**Background**
We supply ready-built feed axes to a large maker of machine tools and packing machines, who renegotiates our prices every year. Each axis needs an AC servo motor on the machine and a matching drive in the control cabinet. We want one set for the 1.5 kW size. It is a mid-priced product: cost matters, but a stopped machine costs our customer more.

**Goals**
- 1.5 kW: 7.16 N m continuous at 2,000 rpm, 21.48 N m peak, 3,000 rpm top speed.
- Belt and coupling loads on the shaft of 980 N across, 32 mm in front of the mounting face, and 392 N along it, for 15,000 hours at 2,000 rpm.
- Shaft angle known to 0.05 degrees.
- Braking energy of 8 W on average absorbed within the set.
- Commands as pulses, or over CAN or RS-485 lines that chain from drive to drive.
- Settings and faults handled at the drive's front without a computer.
- Live parts reached only with a tool.

**Constraints**
- Machine side: 130 mm square face, 110 mm pilot bore, four M8 bolts on a 145 mm circle.
- Coupling side: 22 h6 shaft reaching 57 mm from the face, keyway to DIN 6885, M6 end thread.
- Supply: 220 V three-phase, with separate 220 V single-phase control power.
- Air at 0 to 55 °C. The motor meets coolant splash and must reach IP65; the drive stands in a cabinet.
- Motor with its plugs fitted: at most 210 mm behind the mounting face and 200 mm above the shaft axis.
- Drive without wiring: at most 75 mm wide, 190 mm high and 200 mm deep.
- Set: at most 12 kg.
- 10,000 sets a year.

# The design

**What the axis asks of the motor**

The load cases are continuous torque in 55 °C air, peak torque during acceleration, and the side load on the shaft. With bearings centred 12 and 119 mm behind the mounting face, 980 N at 32 mm in front puts 980 × 151 / 107 = 1,383 N on the front one and 403 N on the rear.

**Getting the torque into 210 mm**

I choose a permanent-magnet motor with a 72 mm rotor and a 72 mm stack. Rated torque then needs a shear of 7.16 / (2 × rotor volume) = 12 kPa. A closed, uncooled induction rotor typically gives about half that. Its stack would double and push the encoder plug from 188 to 260 mm, past the limit.

Each of the twelve teeth carries its own coil, whose winding head stays within 9 mm of the stack. A distributed winding's heads need about 30 mm each, which adds some 42 mm and also breaks the length limit.

There are eight poles and 33 turns of 1.12 mm wire per coil, four coils in series per phase. I estimate 0.119 Wb of linked flux with hot magnets. That gives 1.5 × 4 × 0.119 × 7.5 × √2 = 7.6 N m at 7.5 A; after some saturation I count on 7.5 N m there and about 22 N m at 22.5 A. At 3,000 rpm the induced voltage is 4 × 314 × 0.119 = 150 V peak, against 310 / √3 = 179 V from the bus.

Twelve teeth and eight poles cog every 15 degrees, so two rows of magnets stand 7.5 degrees apart. The rotor keyway lies 3.75 degrees off a pole; turning half the sheets over gives that offset from one die. A 0.5 mm glass band holds the magnets.

**Holding iron in aluminium when it gets hot**

The housing is 6063 extrusion, sawn and bored. A casting 100 mm long would need about 1.7 mm of draft per degree, and the wall at the middle of each flat is only 4 mm. The stator is shrunk in 0.1 mm tight. Aluminium outgrows steel by 11 × 10⁻⁶ per kelvin, so that grip is gone after 75 K, near 95 °C. Retaining compound therefore takes over, and a dog-point screw fixes the stator's angle.

Both shields are die-cast A380, which at this volume gives ribs and hollows cheaply and helps the mass limit. The bearing seats and registers are turned.

**Shaft and bearings**

The front bearing is a 6305 and carries the coupling's thrust. With 392 N plus 90 N from the wave washer, its equivalent load is about 0.56 × 1,383 + 1.8 × 482 = 1,640 N. A catalogue rating of 22.5 kN then gives about 21,000 hours at 2,000 rpm. A 6205 stays below 8,000. The rear 6204 floats against the washer, so heat growth does not load the pair.

A steel retainer on three M4 screws holds the front outer ring. At 0.7 N m they clamp with about 3 × 875 N, well above the thrust. The shaft is C45, turned and ground; at the front bearing it sees 980 × 44 / 1,534 mm³ = 28 MPa in bending. The circlip groove sees 980 × 35 / 1,340 mm³ = 26 MPa, or 77 MPa with a notch factor of 3; C45 endures about 250.

**Angle, plugs and coolant**

A bought 2,500-line encoder, counted fourfold, resolves 0.036 degrees; 1,250 lines would give 0.072 and miss. It sits on a 1:10 taper, and its slotted feet turn 8 degrees each way to match the commutation tracks to the coils.

The plugs are elbows. A straight power plug of that length would end about 188 mm above the axis with the cable's bend still to come. The power socket stands on a die-cast pedestal, which also covers the earth joint and the set screw.

O-rings of 1.5 mm, squeezed 23%, seal both registers. Flat NBR gaskets seal cover and pedestal, whose pads limit the squeeze to a fifth. A lip seal closes the shaft.

**A drive 67 mm wide**

The power board is 169 × 140 mm, or 236 cm². Laid flat, the permitted case offers only 150 cm². So power and control boards stand upright, 50 mm apart, with the bus capacitors between them. A small supply board sits on pin headers over the power board.

One A380 die casting is frame, heat sink, board posts and mounting ears; an extruded sink with a separate frame would add pieces and joints. The module, rectifier, brake transistor and thermostat bolt to a milled pad on it.

Losses are about 42 W, plus up to 10 W of braking. A 40 mm fan drives air up between the fins, and an aluminium plate shuts the channels and carries the braking resistor. I estimate 1.65 W/K in all, so the sink reaches 55 + 52 / 1.65 = 87 °C. Still air, at some 7 W/m²K over the channels' 410 cm², would leave about 0.6 W/K with the frame's 0.3, and a sink near 140 °C.

The side and front covers are moulded PC-ABS V0 on snaps. An M3 screw in each side cover and two in the front cover keep hands out. The front hooks alone would not: they lie just 1 mm below the surface in their windows, where a fingernail may free them and bare the 310 V bus. The two front screws sit in deep wells and run into the chassis's front board posts. Four keys sit behind a smoked polycarbonate flap, under a window for five digits, which aren't in the model yet. Two RJ45 jacks chain the bus lines; a 44-way socket takes pulses and signals, and a 15-way socket the encoder.

**Leads and order of work**

Three phase leads rise from a ring board behind the stator, through a housing window, to the power socket. The encoder lead makes half a turn round the encoder, so that its end can be soldered outside the socket hole. In the drive, the flat cable and the display lead have loops, so they are plugged with the board or cover still in the hand.

The wound stator goes into the warm housing first. The rotor, already held in the front shield, follows from the front; then come rear shield, encoder, cover, pedestal and sockets. The drive is built outward from its chassis: fan, air plate, resistor, power board, control board, covers. The fan is the wearing part; its life at 55 °C has to be asked of its maker. Changing it means taking off the front and right covers and the control board, because its plug lies behind that board.

**Check against the brief**

- Continuous torque: estimated 7.5 N m against 7.16; to be tested. Copper loss is near 3 × 7.5² × 0.65 ohm = 110 W when hot, so winding temperature decides.
- Peak torque: estimated 22 N m against 21.48, a thin 2%; to be tested. The current's 32 A crest also works the 30 A module hard: its peak temperature must be worked out, and a larger one fitted if need be.
- 3,000 rpm: not shown. The 29 V left must cover the winding's resistance and inductance and low mains; to be worked out, then tested.
- Shaft loads: met, 77 MPa against about 250. Life: about 21,000 hours by bearing fatigue against 15,000; the grease's life in the hot motor is to be tested.
- Angle: resolved to 0.036 degrees; accuracy is to be tested.
- Braking, 8 W: to be tested with the heat run, once the sink is improved.
- Commands and front panel: sockets, keys and the digits' window are provided; digits, circuits and software have still to be designed and tested.
- Access by tool only: met as drawn, since two screws, 109 mm apart, hold the front cover shut even with all its hooks pressed; a hard pull at its edges is to be tested.
- Machine face and shaft end: met, 130 mm square, pilot 110 h7, four 9 mm holes on 145 mm; shaft 22 h6 × 57 mm, keyway 6 mm, thread M6. Supply: the header has ways for both; fuses, charging relay and control supply parts must still be drawn.
- 0 to 55 °C: not met on paper, and still to be tested. The metal under the module may run 8 K above the sink's mean, which is right at the thermostat's 95 °C, so the drive may stop itself at rated load with braking. This is the drive's weakest point. Before release the sink must be made to run cooler, by more air or longer fins, until it clears the thermostat's tolerance. If that tolerance is 5 K, the sink must shed 52 / (90 − 8 − 55) = 1.93 W/K instead of 1.65. Longer fins alone also widen the channels and slow the air, so fan and fins have to be worked out together and tried in a heat run. The model doesn't have this change yet.
- IP65: to be tested.
- Motor size: met, 188 of 210 mm behind the face and 180 of 200 mm above the axis, over the cable clamps.
- Drive size: met, 67 × 172 × 182 mm against 75 × 190 × 200, including foot and projecting sockets, and up to about 198 mm deep and 180 mm high as the flap swings open.
- Mass: not yet sure, 10.9 kg estimated against 12; the missing board parts have to be added and a set weighed.
- Price: not costed. Castings, mouldings and laminations all come from tools, which 10,000 sets a year can carry.

Two more points stay open. Above about 95 °C, or 76 °C with the widest H6 bore, the stator relies on its bond. Peak torque shears it with only 0.013 MPa, but its ageing in heat cycles has to be tried. And there is no safe-torque-off input: the machine's stop must drop the enable signal and open a contactor. The buyer has yet to say whether that will do; if not, the drive needs the input.

design.py (build123d, millimetres) builds the pieces and their assembly, and ends with product, the parts list, where each made piece names the folder of its shop programs. Its other words: bodies: what moves as one, the first standing still; joins: how the copies of a body hold; joints: a tree, each at 0 in the pose drawn; holds_by: the pair that keeps a setting, or hand, or load; stops: copies that meet at the end of a range; cables: drawn only; order: each copy with the way it comes from, and how far; show: about six seconds of the product at work; stands: false if it is held, hung or bolted down; mounted: what a wall, door or bench holds; part_of: the larger machine; in_place: wound, tied or threaded where it sits; yearly: how many are made in a year; spec: the ratings, loads, sizes and flows of such a product; drives: what moves each axis; tools: tool points with their payload; tolerances: datums, sizes and fits that matter, by piece. Part 1 of 3:

FILE: design.py
"""AC servo set: a 130 mm, 1.5 kW permanent-magnet motor and its 220 V drive."""

import math

from build123d import *


# ------------------------------------------------------------------ motor sizes
# The motor's pieces share one frame: z runs back along the shaft from the flange face, y is up.
FLANGE = 130  # 130 frame servo flange: spigot 110 h7, four holes of 9 on 145
FLANGE_R = 23
FLANGE_T = 14
EDGE_BREAK = 0.4
MOUNT_CIRCLE = 145
MOUNT_HOLE = 9
SPIGOT_D = 110
SPIGOT_H = 5
FACE_RECESS_D = 87
FACE_Z = -4
POCKET_R = (23.7, 36.4)
POCKET_RIB = 6
POCKET_FLOOR = 0
TIE_CIRCLE = 136  # the M5 screws of both shields
TIE_ANGLE = 59
TIE_HOLE = 5.6
TIE_NOTCH = 12.6
TIE_SEAT = 5.5
TIE_THREAD = 14
RETAINER_CIRCLE = 72
RETAINER_COUNTERBORE = 10
RETAINER_SEAT = 1  # a sealing washer lies under each screw's head
RETAINER_T = 3
RETAINER_BORE = 54
RETAINER_D = 76
RETAINER_LOBE = 10
RETAINER_GAP = 0.2  # the retainer bears on the bearing, clear of the hub, with 0.7 N m on each screw
STOCK = 0.5  # left on cast faces that are machined
DRAFT = 1.5

SEAL = (25, 42, 6)  # DIN 3760 lip seal: shaft, bore, width
SEAL_LIP_D = 37
FRONT_BEARING = (25, 62, 17)  # 6305, sealed: over 20,000 hours at 2,000 rpm under the rated shaft loads
FRONT_HUB_R = FRONT_BEARING[1] / 2 + 5
SHOULDER_D = 33  # behind the front bearing
REAR_BEARING = (20, 47, 14)  # 6204, sealed
FRONT_BEARING_Z = 3.5
FLOOR_RELIEF = 0.5  # the front seat's floor bears on the outer ring only, and steps back from the turning inner ring
REAR_BEARING_Z = 112
RETAINER_Z = FRONT_BEARING_Z + FRONT_BEARING[2]
HUB_END = RETAINER_Z - RETAINER_GAP
WAVE_WASHER = (46.6, 39.2, 0.6, 2.2)  # outside, inside, sheet, working height
WAVE_PRESS = 0.2
CIRCLIP = (23.9, 1.3, 1.2)  # DIN 471 25 x 1.2: groove, its width, ring

HOUSING_L = 100
HOUSING_END = FLANGE_T + HOUSING_L
FLAT_W = 84
GROOVE_PITCH = 53
GROOVE = (5.2, 5)  # wide, deep
FRONT_REGISTER = 120
REAR_REGISTER = 122  # also the stator's seat
REGISTER_L = 4
REGISTER_PLAY = 0.03  # at the least: the bores are H6 and the registers h6
CORD = 1.5  # O-rings
CORD_REBATE = (1.15, 2)
LEAD_WINDOW = (20, 9, 105.5)  # across, along, middle
LEAD_Z = 107.5  # the phase leads, in glass-braided silicone, rise between the stack and the rear register
SET_SCREW_Z, EARTH_Z = 80, 96.5  # both under the pedestal

REAR_T = 10
REAR_FACE = HOUSING_END + REAR_T
PLATFORM_D = 125
PLATFORM_Z = 128
REAR_HUB_Z = 111
REAR_FLOOR = REAR_BEARING_Z + REAR_BEARING[2] + WAVE_WASHER[3]
REAR_HOLE = 34
ENCODER_SEAT = 131.5
ENCODER_PITCH = 62
ENCODER_SWING = 8  # its slotted feet turn so far each way, to bring the tracks U, V and W onto the coils' voltage
COVER_CIRCLE = 102
COVER_D = 88
COVER_BOX_W = 45
COVER_WALL = 3
COVER_LUG = (12, 6)  # across, thick
COVER_PAD = 8.6  # under each lug
COVER_RIB = (12.2, 8)  # they keep the socket's threads blind: from x, deep
GASKET_T = 1.5
GASKET_GAP = 1.2  # cover and pedestal stand on pads of this height, which squeeze their gaskets by a fifth
COVER_Z = PLATFORM_Z + GASKET_GAP
MOTOR_L = 174
COVER_TOP = 59
ENCODER_SOCKET_Z = 151

PEDESTAL = (42, 44, 27.3)  # across, along, high
PEDESTAL_Z = 92
PEDESTAL_ROOM = (35, 35.4)
PEDESTAL_WINDOW = (18, 33.6)
PEDESTAL_PAD = (9.6, 16.6, 9)  # from x, to x, to each side
PEDESTAL_FLOOR = 3
PEDESTAL_SCREWS = (26, 11)
RATING_PLATE = (40, 33, 0.3)
RATING_PLATE_Z = 39.5

SOCKET_FLANGE = 40  # YD28 flange socket
SOCKET_FLANGE_T = 2.5
SOCKET_PITCH = 30.5
SOCKET_THREAD = 30
SOCKET_H = 21
SOCKET_HOLE = 26
SOCKET_TAIL = 11
SOCKET_GASKET = (1, 0.8)  # free, squeezed
SOCKET_SCREW_THREAD = (5.2, 6.2)  # tapped and drilled depth
ELBOW_D = 25.2
ELBOW_H = 66.5
ELBOW_BEND = 4.5
GLAND_THREAD = 26
ELBOW_LUG = (17.3, 3)  # reach, thick
ELBOW_TURNS = {4: -8, 15: -18}  # by poles: the lock ring holds each elbow turned a little toward the rear
NUT_RIM = (18.2, 29.2)  # radius, top
NUT_CUT = (15.6, 3.6, 3.5)  # from the axis, deep, and the lug that stands between two cut-outs
NUT_TURN = -5
GLAND_X = 28
GLAND = (28.6, 11, 30.5, 5.5)  # the nut's round body and its hexagon, each across and long
GLAND_RIB = (16.3, 2.6)  # radius, wide
SADDLE = (11, 10.5, 6, 4.5)  # long, radius, and the thickness of the fixed and of the loose ears
CABLE_WAY = 16
CLAMP_SCREWS = 28
CAP = (35, 17, 1.3)  # across, high, wall

SHAFT_D = 22  # 22 h6, keyway to DIN 6885, end hole M6
SHAFT_L = 57
SHAFT_STEP = -6
KEYWAY = (6, 3.5, 40, -32)  # wide, deep, long, middle
KEYWAY_ANGLE = 50
END_THREAD = 22
ROTOR_SEAT = 36
ROTOR_PRESS = 0.06
COLLAR = (40, 3)
ROTOR_KEY = (10, 8, 70, 5)  # DIN 6885: wide, high, long, deep in the shaft
TAPER_Z = (136, 146)  # the encoder's 1:10 taper
TAPER_D = (9.2, 8.2)
HUB_DRAW = 1.5  # free between the shaft's end and the floor of the hub, so that the screw always draws the taper tight

SHEET = 0.5
SHEETS = 144
STACK = SHEET * SHEETS
STACK_Z = 33.5
STACK_END = STACK_Z + STACK
STACK_MID = STACK_Z + STACK / 2
STATOR_D = 122.1  # shrunk into the housing wet with retaining compound, which holds it and passes its heat once the warm housing has grown
STATOR_BORE = 74
TEETH = 12
TOOTH_W = 10.6
TOOTH_TIP = 38.8  # from the axis to the back of the pole shoe
TOOTH_ROOT = 52
SLOT_MOUTH = 3
STACK_NOTCHES = {90: 2.6, 210: 2, 330: 2}  # angle and width, each behind a tooth; the set screw's dog goes only into the upper one
NOTCH_FLOOR = 58.9
SET_SCREW = (4, 6, 2.5, 2.2)  # ISO 4028: thread, length, and the dog's diameter and length
LINER = (0.25, 2.5)  # aramid paper: thick, standing out at each end of the stack
WEDGE = (0.75, 7.4, 1.2)  # the head's thickness and where it ends beside the tooth, the web's thickness
NEEDLE_LANE = 2.8  # left free between two coils for the winding needle; the wedge's web then parts the phases
INSULATOR_WALL = 1.3
INSULATOR_CAP = 3
INSULATOR_H = 9
COIL_END = INSULATOR_H - 1
COIL_LEAD = (46, 4, 1.2)  # radial place, to each side, wire
RING_BOARD = (79, 114.6)
PHASE_PAD_R = 54.9
PHASE_PAD_ANGLES = (83, 90, 97)
BOARD_T = 1.6
POLES = 8
SKEW = 7.5
CORE_D = 57
CORE_RIB = (1.2, 1)
MAGNET_T = (7, 2.4)  # at the crown, at the edge
MAGNET_SPAN = 41.6
ROTOR_D = 72
BALANCE_RING = (70, 4)
BALANCE_HOLES = (53, 5, 12)  # circle, hole, count
ENCODER = (48, 134, 162)  # across, from, to

# ------------------------------------------------------------------ drive sizes
# The drive's pieces share one frame: x across from the middle, y back from the face, z up from the case's bottom.
DRIVE_X = -124.5
CASE_W = 67
CASE_H = 160
CASE_D = 178
WALL = 2
FRONT_D = 18
FRONT_DRAFT = 1.3
FACET = (27.5, 1.3)  # the bevel down the face's right edge: where it starts, how deep it ends
SINK_L, SINK_R = -15.2, 10
SINK_FRONT = FRONT_D + 0.3
FRAME_END = 112
FRAME_WALL = (3.4, 3)  # front and back, top and bottom
FRAME_DRAFT = 1.5
SINK_BASE = 5
FIN_Y = [120.4 + 9.3 * k for k in range(6)]
FIN_T = 3.1
FIN_TIP = 18  # the fins run on under the right cover
BACK_T = 3.6
EAR = (66, 10)
EAR_HOLES = (54, 5.3, 155.2)  # apart, hole, height
FOOT_H = 12
TAB_Y = 11.5
EARTH_SCREWS = [(-9, -7.3), (3.2, -7.3)]
NOTCH_X, NOTCH_Z = 22, CASE_H - EAR[1]  # the covers' rear top corners give way to the ears
NOTCH_RAMP = (95.5, 140)  # from y to y, the notch's floor falls to its full depth
LIP_RAMP = (113, 156)  # and so does the side wall's lip beside it
COVER_EDGE, INSIDE_R = 1.6, 1
COVER_END = CASE_D - BACK_T - 0.3
LATCH_Y, LATCH_W = 58, 18
LATCH_TAB, LATCH_EYE = 4, (4.4, 9.5)
LATCH_BARB = 0.6
LATCH_SLIT = (1.2, 3.5)  # wide, long: one each side of a loop lets it spring
LATCH_WALL = 4.6  # the frame under the loops
VENT_Y, VENT_PITCH, VENT_W, VENTS = 23, 5, 2.4, 15
VENT_MARGIN, LATCH_MARGIN = 3.2, 6.5
NOTCH_VENTS = (24.2, (VENT_Y + VENTS * VENT_PITCH, 155))  # two slots in the floor of each notch: from x, at y
INTAKE = (4.2, 6, 6)  # wide, pitch, count
TONGUE_Y = [VENT_Y + VENT_PITCH * (k + 0.5) for k in (0, 3, 10, 13)]  # between vents; they reach under the frame's top and bottom
TONGUE = (2.2, 1.4, 3.5, 0.15)  # wide, thick, reach, play
CASE_SCREWS = {-1: (164.5, 86), 1: (FIN_Y[-1], 86)}  # y, z: one in each side cover, so that the case opens only with a tool
CASE_WELL = (6.6, 3)  # across, deep
CASE_POST_X = CASE_W / 2 - CASE_WELL[1] - WALL
CASE_POST_HOLE = 8.4
FRONT_SCREWS = [(0, 12), (0, 121)]  # x, z: into the two front posts, so that the front cover stays shut even with its hooks pressed
FRONT_POST = (10, SINK_FRONT + STOCK)  # across, and where it ends on a spot face of the frame
FRONT_WELL = 7
FRONT_THREAD = (6.8, 8)  # tapped and drilled depth
HOOK_Z, HOOK_W, HOOK_Y, HOOK_BARB = (30, 108), 10, 31, 1
WINDOW = (-10.5, 31.8, 130)  # left, right, bottom
PANEL_Y = (3, 4.6)
FLAP_T = 1.5
PIVOT = (6.5, 155.6)
PIVOT_D = 2.4
FLAP_OPEN = 100
LUG_W = 1.6
LUG_FLEX = 1.4  # room beside each lug: the flap bows to let its lugs over the pivots
LUG_PRESS = 0.3  # each lug is sprung against a pad round its pivot, whose friction holds the flap
PIVOT_L = 1.2
FINGER = (1.15, 132, 134.5, 8.6)  # two of them click the flap shut, with 10 N: thick, from z, to z, reach
FINGER_BARB, CATCH_Y = 0.25, 7
FINGER_LIP = (-1, 5.4, 2.6, 1.5)  # a dome that the flap's lower edge cuts: x, radius, its middle below the edge, height
LAMP = (-23.4, 132)
POWER_X = -24.4  # the boards' faces that look right
CONTROL_X = 27.2
SOCKET_X = CONTROL_X - BOARD_T  # the control board's sockets and plugs stand on its left face
DISPLAY_Y = 9
HEADER_PITCH = 7.5
HEADER_PIN_Y = 10.6
HEADER_Z = {8: 71.6, 3: 25.7}
RJ45_Z, RJ45_PITCH, RJ45_H = 109.6, 14.2, 13.6
RJ45_PINS = [(8.6 + 2.54 * (k % 2), 1.27 * (3.5 - k)) for k in range(8)]  # seen from the mouth with the latch down, pin 1 is at the left
DSUB = {44: (64.3, 47.04, 38.3), 15: (19.6, 24.99, 16.3)}  # IEC 60807 shells B and E: height, jack posts apart, shell length
DSUB_X = 18.8
DSUB_AXIS = SOCKET_X - DSUB_X
DSUB_FLANGE_Y = 2.3
POSTS = [(24.5, 12), (24.5, 121), (105.8, 12), (105.8, 121)]  # y, z: they carry both boards
REAR_POSTS = [(167, 12), (167, 139)]
POST_D, POST_W = 7.6, 9
POWER_BOARD = (2.7, 171.5, 6, 146)  # y and z limits
CONTROL_BOARD = (2.7, 110.5, 4.4, 127)
DISPLAY_BOARD = (-19, 30.3, 128, 152.4)  # x and z limits
SUPPLY_BOARD = (24, 69.5, 59, 95)  # y and z limits
SUPPLY_POSTS = [(29, 77), (29, 63), (64.5, 91), (64.5, 63)]  # a pin header for each pole carries it over the power board
SUPPLY_GAP = 8.5
PIN_PITCH = 2.54
DISPLAY_SCREWS = [(-15.2, 131), (26.6, 131)]
DIGITS = (10.6, 145.3, 7.5)  # middle and pitch of five
KEY_PITCH, KEY_Z = 9.4, 136  # far enough from the window's edges for a fingertip
KEYS = [(DIGITS[0] + KEY_PITCH * (k - 1.5), KEY_Z) for k in range(4)]
SINK_Y = (FIN_Y[2] + FIN_Y[3]) / 2  # the power parts and the fan lie on this line, between two fins
MODULE_AT, MODULE_SCREWS = (SINK_Y, 42), 40
RECTIFIER_AT = (SINK_Y, 118)
CHOPPER_AT = (SINK_Y, 88)
THERMOSTAT_AT = (SINK_Y, 72.5)
BUS_CAPACITORS, CAPACITOR = [(46.2, 26), (84.2, 26)], (35, 40)  # places; across, high
FAN_AT, FAN_SEAT = (10.2, SINK_Y), 33
FAN = (40, 28, 32)  # side, depth, hole pitch
FAN_PLAY = 0.4
FAN_LEDGE = (24, 18.2, 1.4)  # one under each of the fan's outer corners: from x, from its middle, wide
AIR_GUIDE = (119, 168.4, 45, 157)  # y and z limits of the plate that shuts the fins' channels
AIR_GUIDE_T = 1.5
PLENUM_WALL = 1.4  # ribs in the right cover turn the fan's air into those channels
BLEED = 2.5  # a slit beside the plate lets a tenth of it over the braking resistor
RESISTOR = (100, 40, 8, 90)  # long, wide, thick, hole pitch
RESISTOR_CORE = (34, 1.5, 6)  # wide, from, to
RESISTOR_AT = (FIN_Y[2], 96)
FILM_T = 0.3
POWER_LINK = (75.5, 78.3)  # y, z of the plugs for the inner cables
CONTROL_LINK = (92, POWER_LINK[1])
PANEL_LINK = (40, 121)
DISPLAY_PLUG = (-5.5, 131.7)  # x, z
FAN_PLUG = (73.7, 57.8)
RESISTOR_PLUG = (32, 54)


# ------------------------------------------------------------------ sketches that many pieces use
def polar(r, angle):
    return (r * math.cos(math.radians(angle)), r * math.sin(math.radians(angle)))


def slope(angle):
    return math.tan(math.radians(angle))


def grid(across, along):
    return [(i * across / 2, j * along / 2) for i, j in ((1, 1), (-1, 1), (-1, -1), (1, -1))]


def outline(points, plane=Plane.XZ):
    """A closed outline through (u, v) or (u, v, corner radius); on the XZ plane it is a half section about z."""
    flat = [p[:2] for p in points]
    clockwise = sum((b[0] - a[0]) * (b[1] + a[1]) for a, b in zip(flat, flat[1:] + flat[:1])) > 0
    with BuildSketch(plane) as sketch:
        Polygon(*(flat[::-1] if clockwise else flat), align=None)
        for u, v, radius in (p for p in points if len(p) == 3):
            fillet(sketch.vertices().sort_by_distance((u, v, 0))[0], radius)
    return sketch.sketch


def panel(plane, u0, u1, v0, v1, radius=0):
    """A rectangle between limits."""
    with BuildSketch(plane) as sketch:
        with Locations(((u0 + u1) / 2, (v0 + v1) / 2)):
            if radius:
                RectangleRounded(abs(u1 - u0), abs(v1 - v0), radius)
            else:
                Rectangle(abs(u1 - u0), abs(v1 - v0))
    return sketch.sketch


def discs(plane, d, places=((0, 0),)):
    with BuildSketch(plane) as sketch:
        with Locations(*places):
            Circle(d / 2)
    return sketch.sketch


def level(z):
    return Plane.XY.offset(z)


def side(x):
    """The plane across x, with u along y and v along z."""
    return Plane.YZ.offset(x)


def front(y):
    """The plane across y that faces the viewer, with u along x and v along z."""
    return Plane.XZ.offset(-y)


def tapped(planes, d, thread, drilled=None):
    """The metal that drill and tap take from each plane inward: a thread at its major diameter and, if blind, the tap hole below."""
    core = (d - PITCH[d]) / 2
    tail = [(core, -thread), (core, -drilled), (0, -drilled - core * slope(20))] if drilled else [(0, -thread)]
    with BuildPart() as hole:
        revolve(outline([(0, 0), (d / 2, 0), (d / 2, -thread), *tail]), Axis.Z)
    return [plane.location * hole.part for plane in planes]


def mouths(places, z, way):
    """Planes at the mouths of holes along z that open toward way."""
    return [Plane((x, y, z), z_dir=(0, 0, way)) for x, y in places]


PITCH = {3: 0.5, 4: 0.7, 5: 0.8, 6: 1}
CUT = Mode.SUBTRACT
MOUNT_PLACES = [polar(MOUNT_CIRCLE / 2, 45 + 90 * k) for k in range(4)]
TIE_PLACES = [polar(TIE_CIRCLE / 2, TIE_ANGLE + 90 * k) for k in range(4)]
RELIEF_PLACES = [polar(74.4, 52.6 + 90 * k) for k in range(4)]  # cored between screw and mounting hole
RETAINER_PLACES = [polar(RETAINER_CIRCLE / 2, 120 * k) for k in range(3)]
COVER_PLACES = [polar(COVER_CIRCLE / 2, 45 + 90 * k) for k in range(4)]
ENCODER_PLACES = [(-ENCODER_PITCH / 2, 0), (ENCODER_PITCH / 2, 0)]
PHASE_PADS = [polar(PHASE_PAD_R, a) for a in PHASE_PAD_ANGLES]
SOCKET_PLACES = grid(SOCKET_PITCH, SOCKET_PITCH)
FAN_SCREWS = [(FAN_AT[0] - FAN[2] / 2, FAN_AT[1] + way * FAN[2] / 2) for way in (-1, 1)]
RESISTOR_SCREWS = [(RESISTOR_AT[0], RESISTOR_AT[1] + way * RESISTOR[3] / 2) for way in (-1, 1)]
SINK_SCREWS = [(MODULE_AT[0], MODULE_AT[1] + way * MODULE_SCREWS / 2) for way in (-1, 1)] + [RECTIFIER_AT, CHOPPER_AT, THERMOSTAT_AT]


# ------------------------------------------------------------------ motor: castings and housing
def shield_pockets():
    """Six pockets round the seal, which give way to the retainer screws."""
    with BuildSketch(level(FACE_Z - STOCK)) as pockets:
        Circle(POCKET_R[1])
        Circle(POCKET_R[0], mode=CUT)
        with PolarLocations(0, 3):
            Rectangle(FACE_RECESS_D, POCKET_RIB, mode=CUT)
        fillet(pockets.vertices(), 2.5)
        with Locations(*RETAINER_PLACES):
            Circle(RETAINER_COUNTERBORE / 2 + 1.1, mode=CUT)
    return pockets.sketch


def corner_pockets(plane, land, rim, screw_wall, inner_end):
    """Core out the corners of a shield between its rim and the land that seals, on both sides of each screw."""
    start, x = polar(land, 18.3), TIE_PLACES[0][0] - screw_wall
    long = [(*start, 1), (rim, start[1], 1), *inner_end]
    short = [(*start[::-1], 1), (x, math.sqrt(land ** 2 - x ** 2), 1), (x, rim, 1), (start[1], rim, 1)]
    with BuildSketch(plane) as pockets:
        for k in range(4):
            add([Rot(0, 0, 90 * k) * outline(points, Plane.XY) for points in (long, short)])
    return pockets.sketch


def front_corners(plane):
    land, rim = FRONT_REGISTER / 2 + 2.8, FLANGE / 2 - 2.3
    return corner_pockets(plane, land, rim, 8.7, [(rim, 44.4, 2), (48.6, 44.4, 3), (43.2, 51, 1), (*polar(land, 50), 1), (*polar(land, 34), 30)])


def front_shield_casting():
    parting, top = FLANGE_T + STOCK, HUB_END + STOCK
    register, bore = FRONT_REGISTER / 2 + STOCK, FRONT_BEARING[1] / 2 - STOCK
    with BuildPart() as shield:
        extrude(panel(level(parting), -FLANGE / 2, FLANGE / 2, -FLANGE / 2, FLANGE / 2, FLANGE_R), -parting - STOCK, taper=1.3)
        chamfer(shield.edges().group_by(Axis.Z)[0], STOCK + EDGE_BREAK)
        spigot, face, sunk = SPIGOT_D / 2 + STOCK, -SPIGOT_H - STOCK, FACE_Z - STOCK
        revolve(outline([(0, sunk), (FACE_RECESS_D / 2 - 0.6, sunk), (FACE_RECESS_D / 2 - 0.4, face), (spigot, face), (spigot + 0.3, 0),
                         (register + 0.3, parting - 1), (register, top), (0, top)]), Axis.Z)
        # the hollow behind the face, with six ribs and three screw bosses
        revolve(outline([(FRONT_HUB_R, top), (FRONT_HUB_R + 0.8, 4, 1.5), (41, 4, 1.5), (43, 0, 1.5), (50.5, 0, 1.5), (52.5, 4, 1.5), (57.2, 4, 1.5), (58, top)]), Axis.Z, mode=CUT)
        for k in range(6):
            extrude(Rot(0, 0, 30 + 60 * k) * panel(level(-1), FRONT_HUB_R - 1.5, 59, -2, 2), 13, taper=2.5)
        for k in range(3):
            extrude(Rot(0, 0, 120 * k) * panel(level(2), 21, RETAINER_CIRCLE / 2 + 5.4, -5.4, 5.4, 5.3), top - 2, taper=2)
        revolve(outline([(0, sunk), (SEAL[1] / 2 - 0.3, sunk), (SEAL[1] / 2 - 0.8, FACE_Z + SEAL[2] - STOCK), (SEAL_LIP_D / 2 - 0.6, FACE_Z + SEAL[2] - STOCK),
                         (SEAL_LIP_D / 2 - 0.4, FRONT_BEARING_Z + STOCK), (bore - 0.4, FRONT_BEARING_Z + STOCK), (bore + 0.2, top), (0, top)]), Axis.Z, mode=CUT)
        extrude(shield_pockets(), POCKET_FLOOR - sunk, taper=6, mode=CUT)
        extrude(discs(level(sunk), RETAINER_COUNTERBORE, RETAINER_PLACES), RETAINER_SEAT - sunk, taper=5, mode=CUT)
        extrude(discs(level(RETAINER_SEAT), 4.5, RETAINER_PLACES), top - RETAINER_SEAT, taper=-1.5, mode=CUT)
        x, y = TIE_PLACES[0]
        for k in range(4):  # a notch in each edge sinks the head of a shield screw
            notch = panel(level(-STOCK), x - TIE_NOTCH / 2, x + TIE_NOTCH / 2, y - TIE_NOTCH / 2, y + 20, TIE_NOTCH / 2 - 0.1)
            extrude(Rot(0, 0, 90 * k) * notch, TIE_SEAT + STOCK, taper=4, mode=CUT)
        extrude(discs(level(TIE_SEAT), TIE_HOLE, TIE_PLACES), parting - TIE_SEAT, taper=-2, mode=CUT)
        extrude(discs(level(parting), MOUNT_HOLE - 0.6, MOUNT_PLACES), -parting - STOCK, taper=2, mode=CUT)
        extrude(front_corners(level(parting)), -9.5, taper=2.5, mode=CUT)
        extrude(discs(level(parting), 3.6, RELIEF_PLACES), -8, taper=3, mode=CUT)
    return shield.part


# Turned contours as (radius, z), from the outside toward the axis
FRONT_SHIELD_FACE = [(90, 0), (SPIGOT_D / 2, 0), (SPIGOT_D / 2, 0.5 - SPIGOT_H), (SPIGOT_D / 2 - 0.5, -SPIGOT_H)]
FRONT_SHIELD_SEAL = [(FACE_RECESS_D / 2 + 0.4, -SPIGOT_H), (FACE_RECESS_D / 2, 0.4 - SPIGOT_H), (FACE_RECESS_D / 2, FACE_Z), (SEAL[1] / 2 + 0.3, FACE_Z),
                     (SEAL[1] / 2, FACE_Z + 0.8), (SEAL[1] / 2, FACE_Z + SEAL[2]), (SEAL_LIP_D / 2 - 1, FACE_Z + SEAL[2])]
FRONT_SHIELD_BACK = [(90, FLANGE_T), ((FRONT_REGISTER - REGISTER_PLAY) / 2, FLANGE_T), ((FRONT_REGISTER - REGISTER_PLAY) / 2, HUB_END - 1), (FRONT_REGISTER / 2 - 0.5, HUB_END)]
FRONT_SHIELD_BORE = [(FRONT_BEARING[1] / 2 + 0.5, HUB_END), (FRONT_BEARING[1] / 2, HUB_END - 0.8), (FRONT_BEARING[1] / 2, FRONT_BEARING_Z),
                     (RETAINER_BORE / 2, FRONT_BEARING_Z), (RETAINER_BORE / 2, FRONT_BEARING_Z - FLOOR_RELIEF),
                     (SEAL_LIP_D / 2, FRONT_BEARING_Z - FLOOR_RELIEF), (SEAL_LIP_D / 2, FACE_Z + SEAL[2])]


def make_front_shield():
    with BuildPart() as shield:
        add(front_shield_casting())
        revolve(outline([*FRONT_SHIELD_FACE, *FRONT_SHIELD_SEAL, (0, FACE_Z + SEAL[2]), (0, -9), (90, -9)]), Axis.Z, mode=CUT)
        revolve(outline([*FRONT_SHIELD_BACK, *FRONT_SHIELD_BORE, (0, FACE_Z + SEAL[2]), (0, 25), (90, 25)]), Axis.Z, mode=CUT)
        with Locations(*mouths(MOUNT_PLACES, 0, -1)):
            CounterSinkHole(MOUNT_HOLE / 2, MOUNT_HOLE / 2 + EDGE_BREAK, counter_sink_angle=90)
    return shield.part


def body_outline(plane, grooves=False):
    """Four flats with the corners between them relieved, to let the mounting bolts by."""
    with BuildSketch(plane) as sketch:
        Circle(FLANGE / 2 - 0.1)
        Rectangle(FLAT_W, FLANGE)
        Rectangle(FLANGE, FLAT_W)
        if grooves:
            with PolarLocations((FLANGE - GROOVE[1]) / 2, 4):
                with GridLocations(0, GROOVE_PITCH, 1, 2):
                    Rectangle(GROOVE[1], GROOVE[0], mode=CUT)
        fillet(sketch.vertices(), 0.8 if grooves else 1.2)
    return sketch.sketch


HOUSING_BORE = [(REAR_REGISTER / 2 + CORD_REBATE[0] + 0.3, HOUSING_END), (REAR_REGISTER / 2 + CORD_REBATE[0], HOUSING_END - 0.4),
                (REAR_REGISTER / 2 + CORD_REBATE[0], HOUSING_END - CORD_REBATE[1]), (REAR_REGISTER / 2, HOUSING_END - CORD_REBATE[1]),
                (REAR_REGISTER / 2, STACK_Z), (FRONT_REGISTER / 2, STACK_Z), (FRONT_REGISTER / 2, FLANGE_T + CORD_REBATE[1])]
HOUSING_MOUTH = [(FRONT_REGISTER / 2 + CORD_REBATE[0] + 0.3, FLANGE_T), (FRONT_REGISTER / 2 + CORD_REBATE[0], FLANGE_T + 0.4),
                 (FRONT_REGISTER / 2 + CORD_REBATE[0], FLANGE_T + CORD_REBATE[1])]
PEDESTAL_PLACES = [(x, PEDESTAL_Z + z) for x, z in grid(*PEDESTAL_SCREWS)]


def make_housing():
    top = Plane((0, FLANGE / 2, 0), x_dir=(1, 0, 0), z_dir=(0, -1, 0))
    wide, long, middle = LEAD_WINDOW
    with BuildPart() as housing:
        extrude(body_outline(level(FLANGE_T), grooves=True), HOUSING_L)
        revolve(outline([(0, HOUSING_END), *HOUSING_BORE, *HOUSING_MOUTH[::-1], (0, FLANGE_T)]), Axis.Z, mode=CUT)
        add(tapped(mouths(TIE_PLACES, FLANGE_T, -1) + mouths(TIE_PLACES, HOUSING_END, 1), 5, TIE_THREAD, TIE_THREAD + 3), mode=CUT)
        extrude(panel(top, -wide / 2, wide / 2, middle - long / 2, middle + long / 2, 4), 7, mode=CUT)
        extrude(discs(top, 3, PEDESTAL_PLACES), 8, mode=CUT)
        extrude(discs(top, 4, [(0, SET_SCREW_Z), (0, EARTH_Z)]), 8, mode=CUT)
    return housing.part


def rear_corners(plane):
    land, rim = REAR_REGISTER / 2 + 2.6, FLANGE / 2 - 1.9
    return corner_pockets(plane, land, rim, 5.4, [(rim, FLAT_W / 2 - 2, 1), (*polar(land, 39), 1), (*polar(land, 28.5), 30)])


def rear_shield_casting():
    parting, low = HOUSING_END - STOCK, HOUSING_END - REGISTER_L - STOCK
    register, bore, top = REAR_REGISTER / 2 + STOCK, REAR_BEARING[1] / 2 - STOCK, PLATFORM_Z + STOCK
    floor, seat = PLATFORM_Z - 3.5, ENCODER_SEAT + STOCK
    with BuildPart() as shield:
        extrude(body_outline(level(parting)), REAR_FACE - parting, taper=DRAFT)
        # register, dished wall and bearing hub
        revolve(outline([(0, low), (register, low), (register + 0.3, parting + 1), (PLATFORM_D / 2, REAR_FACE), (PLATFORM_D / 2 - 0.4, top),
                         (28.3, top), (28, seat), (0, seat)]), Axis.Z)
        revolve(outline([(0, low), (59, low), (58.3, floor, 2), (28.7, floor, 2), (28, REAR_HUB_Z - 0.3), (bore + 0.2, REAR_HUB_Z - 0.3), (bore - 0.5, REAR_FLOOR - STOCK),
                         (REAR_HOLE / 2 + 0.3, REAR_FLOOR - STOCK), (REAR_HOLE / 2, seat), (0, seat)]), Axis.Z, mode=CUT)
        extrude(discs(level(floor + 1), 9.5, COVER_PLACES), -7, taper=3)
        extrude(discs(level(floor + 1), 9, ENCODER_PLACES), -4, taper=3)
        extrude(discs(level(floor + 1), 9, ENCODER_PLACES), seat - floor - 1, taper=3)
        extrude(discs(level(REAR_FACE), TIE_HOLE, TIE_PLACES), parting - REAR_FACE, taper=-2, mode=CUT)
        extrude(rear_corners(level(parting)), 6, taper=3, mode=CUT)
    return shield.part


REAR_SHIELD_REGISTER = [(82, HOUSING_END), ((REAR_REGISTER - REGISTER_PLAY) / 2, HOUSING_END), ((REAR_REGISTER - REGISTER_PLAY) / 2, HOUSING_END - REGISTER_L + 0.8),
                        (REAR_REGISTER / 2 - 0.4, HOUSING_END - REGISTER_L), (50, HOUSING_END - REGISTER_L)]
REAR_SHIELD_BORE = [(32, REAR_HUB_Z), (REAR_BEARING[1] / 2 + 0.5, REAR_HUB_Z), (REAR_BEARING[1] / 2 + 0.01, REAR_HUB_Z + 0.8), (REAR_BEARING[1] / 2 + 0.01, REAR_FLOOR), (REAR_HOLE / 2 - 1, REAR_FLOOR)]
REAR_SHIELD_BACK = [(PLATFORM_D / 2, PLATFORM_Z - 0.8), (PLATFORM_D / 2 - 0.8, PLATFORM_Z), (38, PLATFORM_Z), (38, ENCODER_SEAT), (REAR_HOLE / 2 - 1, ENCODER_SEAT)]
COVER_THREAD, ENCODER_THREAD = (6.2, 7.5), (5.5, 7)  # tapped and drilled depth


def make_rear_shield():
    with BuildPart() as shield:
        add(rear_shield_casting())
        revolve(outline([*REAR_SHIELD_REGISTER, *REAR_SHIELD_BORE, (0, REAR_FLOOR), (0, 100), (82, 100)]), Axis.Z, mode=CUT)
        revolve(outline([*REAR_SHIELD_BACK, (0, ENCODER_SEAT), (0, 140), (64, 140)]), Axis.Z, mode=CUT)
        add(tapped(mouths(COVER_PLACES, PLATFORM_Z, 1), 4, *COVER_THREAD), mode=CUT)
        add(tapped(mouths(ENCODER_PLACES, ENCODER_SEAT, 1), 3, *ENCODER_THREAD), mode=CUT)
    return shield.part


def cover_outline(plane, inset, top):
    """A round cup with a box on top for the socket."""
    with BuildSketch(plane) as sketch:
        Circle(COVER_D / 2 - inset)
        Rectangle(COVER_BOX_W - 2 * inset, top, align=(Align.CENTER, Align.MIN))
        fillet(sketch.vertices(), 2.5)
    return sketch.sketch


def cover_foot(plane, top):
    """The cover's outline with its four screw lugs."""
    with BuildSketch(plane) as sketch:
        add(cover_outline(Plane.XY, -0.6, top))
        with PolarLocations(COVER_CIRCLE / 2 - 5, 4, 45):
            SlotCenterToCenter(10, COVER_LUG[0])
    return sketch.sketch


def encoder_cover_casting():
    long, (rib_x, rib_deep) = MOTOR_L - COVER_Z, COVER_RIB
    with BuildSketch(level(COVER_Z)) as room:
        add(cover_outline(Plane.XY, COVER_WALL, COVER_TOP - 4.5))
        for way in (1, -1):
            add(panel(Plane.XY, way * rib_x, way * COVER_BOX_W, COVER_TOP - rib_deep, COVER_TOP, 1), mode=CUT)
    with BuildPart() as cover:
        extrude(cover_outline(level(COVER_Z), 0, COVER_TOP + 1.1), long, taper=1)
        fillet(cover.edges().group_by(Axis.Z)[-1], 1.5)
        extrude(cover_foot(level(COVER_Z), COVER_TOP + 1.4), COVER_LUG[1], taper=3)
        extrude(discs(level(COVER_Z), COVER_PAD, COVER_PLACES), -GASKET_GAP, taper=5)
        extrude(room.sketch, long - COVER_WALL, taper=1.4, mode=CUT)
        extrude(discs(level(COVER_Z + COVER_LUG[1]), 4.6, COVER_PLACES), -COVER_LUG[1] - GASKET_GAP, taper=-3, mode=CUT)
    return cover.part


ENCODER_SOCKET_PLACES = [(x, ENCODER_SOCKET_Z + z) for x, z in SOCKET_PLACES]


def make_encoder_cover():
    top = Plane((0, COVER_TOP, 0), x_dir=(1, 0, 0), z_dir=(0, -1, 0))
    with BuildPart() as cover:
        add(encoder_cover_casting())
        extrude(panel(top, -30, 30, COVER_Z - 1, MOTOR_L + 1), -3, mode=CUT)
        extrude(discs(top, SOCKET_HOLE, [(0, ENCODER_SOCKET_Z)]), COVER_RIB[1] + 2, mode=CUT)
        add(tapped([Plane((x, COVER_TOP, z), z_dir=(0, 1, 0)) for x, z in ENCODER_SOCKET_PLACES], 3, *SOCKET_SCREW_THREAD), mode=CUT)
    return cover.part


def cover_gasket_shape():
    with BuildSketch() as gasket:
        add(cover_foot(Plane.XY, COVER_TOP))
        add(cover_outline(Plane.XY, COVER_WALL, COVER_TOP - 4.5), mode=CUT)
        with Locations(*COVER_PLACES):
            Circle(COVER_PAD / 2 + 0.2, mode=CUT)
    return gasket.sketch


def make_cover_gasket():
    with BuildPart() as gasket:
        extrude(cover_gasket_shape(), GASKET_T)
    return gasket.part


def pedestal_casting():
    """Its gasket lies under z = 0, and +y points toward the flange."""
    (wide, long, high), (across, along), (near, far, half) = PEDESTAL, PEDESTAL_WINDOW, PEDESTAL_PAD
    with BuildSketch(level(high)) as room:
        Rectangle(*PEDESTAL_ROOM)
        with Locations(*grid(SOCKET_PITCH + 5, SOCKET_PITCH + 5)):
            RectangleRounded(11.4, 11.4, 3, mode=CUT)
    with BuildPart() as pedestal:
        extrude(panel(level(high), -wide / 2, wide / 2, -long / 2, long / 2, 3), -high, taper=1.1)
        fillet(pedestal.edges().group_by(Axis.Z)[0], 1)
        extrude(room.sketch, PEDESTAL_FLOOR - high, taper=1.8, mode=CUT)
        extrude(panel(level(PEDESTAL_FLOOR), -across / 2, across / 2, -along / 2, along / 2, 1), -PEDESTAL_FLOOR, taper=3, mode=CUT)
        for way in (1, -1):
            extrude(panel(Plane.XY, way * near, way * far, -half, half, 1.5), -GASKET_GAP, taper=5)
    return pedestal.part


def make_pedestal():
    with BuildPart() as pedestal:
        add(pedestal_casting())
        add(tapped(mouths(SOCKET_PLACES, PEDESTAL[2], 1), 3, *SOCKET_SCREW_THREAD), mode=CUT)
        extrude(discs(level(-GASKET_GAP), 3.4, grid(*PEDESTAL_SCREWS)), PEDESTAL_FLOOR + GASKET_GAP, mode=CUT)
    return pedestal.part


def make_pedestal_gasket():
    """It lies round the pedestal's pads, and is the grommet that keeps the phase leads off the window's edges."""
    (across, along), (_, far, half) = PEDESTAL_WINDOW, PEDESTAL_PAD
    with BuildPart() as gasket:
        with BuildSketch():
            RectangleRounded(PEDESTAL[0] - 2, PEDESTAL[1] - 1.5, 2)
            RectangleRounded(2 * far + 0.6, 2 * half + 0.6, 1.5, mode=CUT)
            add(panel(Plane.XY, -across / 2, across / 2, 0, along / 2, 1.5), mode=CUT)
            with Locations(*[(x, PEDESTAL_Z - LEAD_Z) for x, _ in PHASE_PADS]):
                Circle(1.5, mode=CUT)
        extrude(amount=GASKET_T)
    return gasket.part


def make_rating_plate():
    with BuildPart() as plate:
        with BuildSketch():
            RectangleRounded(*RATING_PLATE[:2], 0.8)
        extrude(amount=RATING_PLATE[2])
    return plate.part


def retainer_shape():
    with BuildSketch() as shape:
        Circle(RETAINER_D / 2)
        with Locations(*RETAINER_PLACES):
            Circle(RETAINER_LOBE / 2)
        fillet([v for v in shape.vertices() if abs(math.hypot(v.X, v.Y) - RETAINER_D / 2) < 0.01 and abs(v.Y) > 1], 3)
        Circle(RETAINER_BORE / 2, mode=CUT)
    return shape.sketch


def make_bearing_retainer():
    with BuildPart() as retainer:
        extrude(retainer_shape(), RETAINER_T)
        extrude(discs(Plane.XY, 4, RETAINER_PLACES), RETAINER_T, mode=CUT)
    return retainer.part


# ------------------------------------------------------------------ motor: rotor
COLLAR_END = STACK_Z - BALANCE_RING[1]
SEAT_END = STACK_END + BALANCE_RING[1] + 1
SEAT_R = (ROTOR_SEAT + ROTOR_PRESS) / 2
# The shaft's contour as (radius, z), from each end to the collar
SHAFT_FRONT = [(SHAFT_D / 2 - 0.8, -SHAFT_L), (SHAFT_D / 2, 0.8 - SHAFT_L), (SHAFT_D / 2, SHAFT_STEP), (SEAL[0] / 2 - 0.5, SHAFT_STEP), (SEAL[0] / 2, SHAFT_STEP + 1.5),
               (SEAL[0] / 2, RETAINER_Z), (SHOULDER_D / 2, RETAINER_Z), (SHOULDER_D / 2, COLLAR_END - COLLAR[1]), (COLLAR[0] / 2 - 0.5, COLLAR_END - COLLAR[1]), (COLLAR[0] / 2, COLLAR_END - COLLAR[1] + 0.5)]
SHAFT_REAR = [(TAPER_D[1] / 2, TAPER_Z[1]), (TAPER_D[0] / 2, TAPER_Z[0]), (TAPER_D[0] / 2, TAPER_Z[0] - 3), (7.5, TAPER_Z[0] - 3), (8, TAPER_Z[0] - 3.5), (8, 127.5), (REAR_BEARING[0] / 2 - 0.4, 127.5),
              (REAR_BEARING[0] / 2, 126.5), (REAR_BEARING[0] / 2, REAR_BEARING_Z), (13, REAR_BEARING_Z), (13, SEAT_END), (SEAT_R - 0.4, SEAT_END), (SEAT_R, SEAT_END - 1),
              (SEAT_R, COLLAR_END), (COLLAR[0] / 2, COLLAR_END)]
STUB_THREAD = (8, 10.5)


def keyseat(radius, wide, deep, long, middle):
    """The floor of a closed keyway on the shaft's +x side."""
    with BuildSketch(side(radius - deep)) as seat:
        with Locations((0, middle)):
            SlotOverall(long, wide, rotation=90)
    return seat.sketch


def make_shaft():
    groove, groove_w, _ = CIRCLIP
    with BuildPart() as shaft:
        revolve(outline([(0, -SHAFT_L), *SHAFT_FRONT, *SHAFT_REAR[::-1], (0, TAPER_Z[1])]), Axis.Z)
        revolve(panel(Plane.XZ, groove / 2, SEAL[0], FRONT_BEARING_Z - groove_w, FRONT_BEARING_Z), Axis.Z, mode=CUT)
        extrude(keyseat(SHAFT_D / 2, *KEYWAY), KEYWAY[1], mode=CUT)
        extrude(keyseat(ROTOR_SEAT / 2, ROTOR_KEY[0], ROTOR_KEY[3], ROTOR_KEY[2], STACK_MID), ROTOR_KEY[1], mode=CUT)
        add(tapped(mouths([(0, 0)], -SHAFT_L, -1), 6, END_THREAD, END_THREAD + 3), mode=CUT)
        add(tapped(mouths([(0, 0)], TAPER_Z[1], 1), 4, *STUB_THREAD), mode=CUT)
    return shaft.part


def make_rotor_key():
    with BuildPart() as key:
        extrude(keyseat(ROTOR_SEAT / 2, ROTOR_KEY[0], ROTOR_KEY[3], ROTOR_KEY[2], 0), ROTOR_KEY[1])
    return key.part


def rotor_sheet():
    """Ribs between the magnets; the keyway lies half the skew off a pole, so that the sheets turned over make the second row."""
    with BuildSketch() as sheet:
        Circle(CORE_D / 2)
        with PolarLocations(CORE_D / 2, POLES, (SKEW + 360 / POLES) / 2):
            RectangleRounded(2 * CORE_RIB[1], CORE_RIB[0], 0.3)
        Circle(ROTOR_SEAT / 2 + 0.06, mode=CUT)
        with Locations((ROTOR_SEAT / 2, 0)):
            RectangleRounded(6.6, ROTOR_KEY[0] + 0.04, 0.3, mode=CUT)
    return sheet.sketch


def make_rotor_lamination():
    with BuildPart() as lamination:
        extrude(rotor_sheet(), SHEET)
    return lamination.part


def make_magnet():
    inner, half = CORE_D / 2 + 0.03, MAGNET_SPAN / 2
    with BuildPart() as magnet:
        with BuildSketch():
            with BuildLine():
                ThreePointArc(polar(inner, -half), (inner, 0), polar(inner, half))
                Line(polar(inner, half), polar(inner + MAGNET_T[1], half))
                ThreePointArc(polar(inner + MAGNET_T[1], half), (CORE_D / 2 + MAGNET_T[0], 0), polar(inner + MAGNET_T[1], -half))
                Line(polar(inner + MAGNET_T[1], -half), polar(inner, -half))
            make_face()
        extrude(amount=STACK / 2)
    return magnet.part


def make_rotor_band():
    with BuildPart() as band:
        revolve(panel(Plane.XZ, CORE_D / 2 + MAGNET_T[0], ROTOR_D / 2, 0, STACK), Axis.Z)
    return band.part


def make_balance_ring():
    d, t = BALANCE_RING
    with BuildPart() as ring:  # its holes take the balancing putty
        revolve(outline([(ROTOR_SEAT / 2, 0), (d / 2, 0), (d / 2, t), (ROTOR_SEAT / 2 + 0.5, t), (ROTOR_SEAT / 2, t - 0.5)]), Axis.Z)
        with PolarLocations(BALANCE_HOLES[0] / 2, BALANCE_HOLES[2]):
            Hole(BALANCE_HOLES[1] / 2)
    return ring.part


# ------------------------------------------------------------------ motor: stator
SLOT_ANGLE = 180 / TEETH  # from a tooth's middle to a slot's
SHOE_HALF = TOOTH_TIP * slope(SLOT_ANGLE) - SLOT_MOUTH / 2


def slot_middle(x, aside=0):
    """A point on the middle line of the slot beside a tooth, or so far short of it."""
    return (x, x * slope(SLOT_ANGLE) - aside)


def across_slot(flank):
    """A slot's section, with its middle on x, from one half that is given in its tooth's frame."""
    half = [Vector(p).rotate(Axis.Z, -SLOT_ANGLE) for p in flank]
    return outline([(p.X, p.Y) for p in half] + [(p.X, -p.Y) for p in half[::-1] if abs(p.Y) > 0.001], Plane.XY)


def slot_wall(inset):
    return [(TOOTH_TIP + inset, SHOE_HALF), (TOOTH_TIP + inset, TOOTH_W / 2 + inset), (TOOTH_ROOT - inset, TOOTH_W / 2 + inset), slot_middle(TOOTH_ROOT - inset)]


def stator_slot():
    return across_slot([slot_middle(34, SLOT_MOUTH / 2), *slot_wall(0)])


def stator_notches():
    """The stacking fixture's keys lie in them. A pin in the set screw's hole guides the stator into the housing by the upper one, and the screw then takes its place."""
    with BuildSketch() as notches:
        for angle, wide in STACK_NOTCHES.items():
            with PolarLocations(NOTCH_FLOOR, 1, angle):
                RectangleRounded(3, wide, 0.3, align=(Align.MIN, Align.CENTER))
    return notches.sketch


def stator_sheet():
    with BuildSketch() as sheet:
        Circle(STATOR_D / 2)
        Circle(STATOR_BORE / 2, mode=CUT)
        with PolarLocations(0, TEETH, SLOT_ANGLE):
            add(stator_slot(), mode=CUT)
        add(stator_notches(), mode=CUT)
    return sheet.sketch


def make_stator_lamination():
    with BuildPart() as lamination:
        extrude(stator_sheet(), SHEET)
    return lamination.part


def make_slot_liner():
    """It covers the slot's whole wall, from one pole shoe to the other."""
    t, cuff = LINER
    with BuildPart() as liner:
        with BuildSketch():
            add(across_slot(slot_wall(0)))
            add(across_slot([slot_middle(34, SLOT_MOUTH / 2), (TOOTH_TIP, SHOE_HALF), *slot_wall(t)]), mode=CUT)
        extrude(amount=STACK / 2 + cuff, both=True)
    return liner.part


def wedge_section():
    """A T: its head shuts the slot's mouth behind the liner's lips, and its web stands between the two coils."""
    (t, end, web), face, floor = WEDGE, TOOTH_TIP + LINER[0], TOOTH_ROOT - LINER[0]
    return across_slot([slot_middle(face), (face, end), (face + t, end), slot_middle(face + t, web / 2), slot_middle(floor - 0.1, web / 2), slot_middle(floor - 0.1)])


def make_slot_wedge():
    with BuildPart() as wedge:
        extrude(wedge_section(), STACK / 2 + COIL_END, both=True)
    return wedge.part

def make_tooth_insulator():
    """An end cap for one tooth, with z = 0 on the end of the stack. It carries the wire over the liners' edges, between two flanges."""
    t = INSULATOR_WALL
    with BuildPart() as insulator:
        extrude(panel(Plane.XY, TOOTH_TIP - 0.5, TOOTH_ROOT + 0.5, -TOOTH_W / 2, TOOTH_W / 2), INSULATOR_CAP, taper=1)
        fillet(insulator.edges().filter_by(Axis.X).group_by(Axis.Z)[-1], 1)
        extrude(panel(Plane.XY, TOOTH_TIP - t, TOOTH_TIP, -SHOE_HALF, SHOE_HALF), COIL_END, taper=1)
        extrude(panel(Plane.XY, TOOTH_ROOT, TOOTH_ROOT + t, -13, 13), INSULATOR_H, taper=1)
        extrude(panel(Plane.XY, TOOTH_TIP + 0.3, TOOTH_ROOT - 0.3, t - TOOTH_W / 2, TOOTH_W / 2 - t, 0.5), INSULATOR_CAP - t, taper=2, mode=CUT)
    return insulator.part


def make_coil():
    """33 turns of 1.12 mm wire round a tooth, 48 mm2 in a room of 62, with both ends standing up to the connection board."""
    inner, outer = TOOTH_TIP + LINER[0] + WEDGE[0] + 0.1, TOOTH_ROOT - LINER[0] - 0.05
    window_w, window_l, long = TOOTH_W / 2 + LINER[0] + 0.05, STACK / 2 + INSULATOR_CAP, STACK / 2 + COIL_END
    with BuildPart() as coil:
        halves = [slot_middle(x, NEEDLE_LANE / 2) for x in (inner, outer)]
        loft([panel(side(x), -half, half, -long, long, 4) for x, half in halves], ruled=True)
        extrude(panel(side(inner), -window_w, window_w, -window_l, window_l, 0.5), outer - inner, mode=CUT)
        x, y, d = COIL_LEAD
        extrude(discs(level(long - 1), d, [(x, -y), (x, y)]), 2 + BOARD_T + 0.8)
    return coil.part


def make_connection_board():
    with BuildPart() as board:
        revolve(panel(Plane.XZ, RING_BOARD[0] / 2, RING_BOARD[1] / 2, 0, BOARD_T), Axis.Z)
        with PolarLocations(COIL_LEAD[0], TEETH):
            with GridLocations(0, 2 * COIL_LEAD[1], 1, 2):
                Hole(COIL_LEAD[2] / 2 + 0.1)
        with Locations(*PHASE_PADS):
            Hole(0.95)
    return board.part


# ------------------------------------------------------------------ standard parts
def ring(inner, outer, z0, z1, edge=0):
    with BuildPart() as part:
        revolve(panel(Plane.XZ, inner / 2, outer / 2, z0, z1), Axis.Z)
        if edge:
            chamfer(part.edges().filter_by(GeomType.CIRCLE), edge)
    return part.part


def ball_track(size, play):
    """The path of the balls, which lie in a groove of the inner ring."""
    bore, outside, wide = size
    return discs(Plane.XZ, 0.29 * (outside - bore) + play, [((bore + outside) / 4, wide / 2)])


def make_bearing_inner(size):
    bore, outside, wide = size
    with BuildPart() as inner:
        add(ring(bore, bore + 0.32 * (outside - bore), 0, wide, 0.6))
        revolve(ball_track(size, 0.06), Axis.Z, mode=CUT)
    return inner.part


def make_bearing_outer(size):
    bore, outside, wide = size
    with BuildPart() as outer:  # with the balls and both seals
        add(ring(bore + 0.32 * (outside - bore) + 0.4, outside, 0, wide, 0.6))
        revolve(ball_track(size, 0), Axis.Z)
        for z in (0, wide - 0.6):
            add(ring(bore, outside - 6.5, z, z + 0.6), mode=CUT)
    return outer.part


def make_shaft_seal():
    r, h, w = SEAL[0] / 2, (SEAL[1] - SEAL[0]) / 2, SEAL[2]
    case = [(0.93, 0), (1, 0.1), (1, 0.9), (0.93, 1), (0.76, 1), (0.72, 0.95), (0.72, 0.28)]
    lip = [(0.3, 0.28), (0.25, 0.42), (0.36, 0.56), (0.36, 0.88), (0.3, 0.95), (0.23, 0.95), (0, 0.72), (0.2, 0.28), (0, 0.12), (0, 0.06), (0.2, 0.1), (0.5, 0.1), (0.55, 0)]
    with BuildPart() as seal:
        revolve(outline([(r + a * h, b * w) for a, b in case] + [(r + a * w, b * w) for a, b in lip]), Axis.Z)
    return seal.part


def make_wave_washer():
    outside, inside, t, high = WAVE_WASHER
    wave = (high - t) / 2 + WAVE_PRESS
    rims = [Edge.make_spline([(*polar(d / 2, a), wave + wave * math.cos(math.radians(3 * a))) for a in range(0, 360, 10)], periodic=True) for d in (inside, outside)]
    with BuildPart() as washer:
        extrude(Face.make_surface_from_curves(*rims), amount=t, dir=(0, 0, 1))
    return washer.part


def make_circlip():
    inner = CIRCLIP[0] / 2
    with BuildPart() as clip:
        with BuildSketch():
            with Locations((0, 0.6)):
                Circle(inner + 2.4)
            with Locations((0, -inner - 1)):
                Rectangle(12.2, 8)
            Circle(inner + 4.4, mode=Mode.INTERSECT)
            Circle(inner, mode=CUT)
            Rectangle(4.2, 2 * inner, align=(Align.CENTER, Align.MAX), mode=CUT)
            with Locations((-4.1, -13.7), (4.1, -13.7)):
                Circle(1, mode=CUT)
        extrude(amount=CIRCLIP[2])
    return clip.part


def make_o_ring(bore):
    with BuildPart() as o_ring:
        Torus((bore + CORD) / 2, CORD / 2)
    return o_ring.part


def make_cap_screw(d, length):
    head, key = {4: (7, 3), 5: (8.5, 4)}[d]  # ISO 4762
    with BuildPart() as screw:
        revolve(outline([(0, -length), (0.38 * d, -length), (d / 2, 0.12 * d - length), (d / 2, 0), (head / 2, 0), (head / 2, 0.9 * d), (head / 2 - 0.08 * d, d), (0, d)]), Axis.Z)
        with BuildSketch(level(d)):
            RegularPolygon(key / 2, 6, major_radius=False)
        extrude(amount=-0.55 * d, mode=CUT)
    return screw.part


def make_pan_screw(d, length, point=0):
    head, high = {2.2: (4.2, 1.8), 3: (5.6, 2.4), 4: (8, 3.1)}[d]  # ISO 7045, ISO 7049
    tip = [(0.2, -length), (d / 2, point - length)] if point else [(0.38 * d, -length), (d / 2, 0.12 * d - length)]
    with BuildPart() as screw:
        revolve(outline([(0, -length), *tip, (d / 2, 0), (head / 2, 0), (head / 2, 0.8 * high, 0.4 * high), (0.2 * head, high), (0, high)]), Axis.Z)
        for turn in (0, 90):
            recess = outline([(-0.3 * head, high), (-0.08 * head, 0.3 * high), (0.08 * head, 0.3 * high), (0.3 * head, high)])
            extrude(Rot(0, 0, turn) * recess, 0.065 * head, both=True, mode=CUT)
    return screw.part


def make_washer(d):
    bore, outside, t = {3: (3.2, 7, 0.5), 4: (4.3, 9, 0.8)}[d]  # ISO 7089
    return ring(bore, outside, 0, t)


SPRING_WASHER = {3: (3.1, 6.2, 0.8), 4: (4.1, 7.6, 0.9)}  # DIN 127 B, pressed flat


def make_spring_washer(d):
    bore, outside, t = SPRING_WASHER[d]
    with BuildPart() as washer:
        add(ring(bore, outside, 0, t))
        extrude(panel(Plane.XY, 0, outside, -0.2, 0.2), t, mode=CUT)
    return washer.part


def make_sealing_washer():
    return ring(4.1, 7, 0, RETAINER_SEAT)


def make_set_screw():
    d, length, dog, dog_l = SET_SCREW
    with BuildPart() as screw:
        revolve(outline([(0, -length), (dog / 2, -length), (dog / 2, dog_l - length), (0.4 * d, dog_l - length), (d / 2, dog_l + 0.1 * d - length), (d / 2, 0), (0, 0)]), Axis.Z)
        with BuildSketch():
            RegularPolygon(d / 4, 6, major_radius=False)
        extrude(amount=-0.6 * d, mode=CUT)
    return screw.part


def make_earth_lug():
    with BuildPart() as lug:
        with BuildSketch():
            Circle(4)
            with Locations((3.5, 0)):
                Rectangle(7, 4)
            Circle(2.15, mode=CUT)
        extrude(amount=0.8)
        extrude(discs(side(5.5), 3.8, [(0, 1.9)]), 5)
        extrude(discs(side(6.5), 2.7, [(0, 1.9)]), 4, mode=CUT)
    return lug.part


# ------------------------------------------------------------------ motor: encoder, sockets and plugs
HUB_TOP = TAPER_Z[1] + 4


def make_encoder_body():
    d, low, high = ENCODER
    with BuildPart() as body:
        revolve(outline([(7.1, low), (d / 2, low), (d / 2, high, 2), (4.5, high), (4.5, HUB_TOP + 0.5), (7.1, HUB_TOP + 0.5)]), Axis.Z)
        reach, t = ENCODER_PITCH / 2 + 4, 0.5
        for way in (1, -1):  # the leaf spring's two feet
            leaf = [(d / 2 - 3, low + t), (d / 2 + 2, low + t), (d / 2 + 3, ENCODER_SEAT + t), (reach, ENCODER_SEAT + t), (reach, ENCODER_SEAT), (d / 2 + 2.6, ENCODER_SEAT), (d / 2 + 1.6, low), (d / 2 - 3, low)]
            extrude(outline([(way * x, z) for x, z in leaf]), 8, both=True)
        with BuildSketch(level(ENCODER_SEAT)):
            for middle in (0, 180):
                SlotArc(CenterArc((0, 0), ENCODER_PITCH / 2, middle - ENCODER_SWING, 2 * ENCODER_SWING, mode=Mode.PRIVATE), 3.4)
        extrude(amount=t, mode=CUT)
        extrude(panel(front(2 - d / 2), -6, 6, ENCODER_SOCKET_Z - 4, ENCODER_SOCKET_Z + 4, 1), 10)  # the lead's keyed plug, below
    return body.part


def make_encoder_hub():
    with BuildPart() as hub:
        revolve(outline([(TAPER_D[0] / 2, TAPER_Z[0]), (7, TAPER_Z[0]), (7, HUB_TOP), (2.2, HUB_TOP), (2.2, TAPER_Z[1] + HUB_DRAW), (TAPER_D[1] / 2, TAPER_Z[1] + HUB_DRAW), (TAPER_D[1] / 2, TAPER_Z[1])]), Axis.Z)
    return hub.part


# Contacts of the YD28 inserts: pin diameter and places
CONTACTS = {4: (2.5, [polar(6, 90 * k) for k in range(4)]), 15: (1.5, [polar(8, 36 * k) for k in range(10)] + [polar(3.6, 72 * k) for k in range(5)])}


def make_socket(poles):
    pin, places = CONTACTS[poles]
    r = SOCKET_THREAD / 2
    with BuildPart() as socket:
        with BuildSketch():
            RectangleRounded(SOCKET_FLANGE, SOCKET_FLANGE, 3.5)
            with Locations(*SOCKET_PLACES):
                Circle(1.7, mode=CUT)
        extrude(amount=SOCKET_FLANGE_T)
        revolve(outline([(0, -7), (12, -7), (12, 1), (r + 0.3, 1), (r + 0.3, 8.6), (r - 0.8, 9.2), (r - 0.8, 9.8), (r, 10.4), (r, SOCKET_H - 0.8), (r - 0.8, SOCKET_H),
                         (12.6, SOCKET_H), (12.6, 7), (0, 7)]), Axis.Z)
        extrude(discs(level(-SOCKET_TAIL), pin, places), SOCKET_TAIL + 16)
    return socket.part


def knurl(plane, d, ribs):
    return outline([polar(d / 2 - 0.5 * (k % 2), 180 * k / ribs) for k in range(2 * ribs)], plane)


def nut_cutouts():
    """Three pairs of flats in the coupling nut's rim; the lug between two is drilled for a locking wire."""
    (rim, top), (near, deep, lug) = NUT_RIM, NUT_CUT
    with BuildPart() as pair:
        for way in (1, -1):
            extrude(panel(level(top), way * lug / 2, way * rim, near, rim + 1), -deep)
        extrude(discs(Plane.YZ, 1, [(near + 1.1, top - deep + 1.1)]), lug, both=True)
    return [Rot(0, 0, NUT_TURN + 120 * k) * pair.part for k in range(3)]
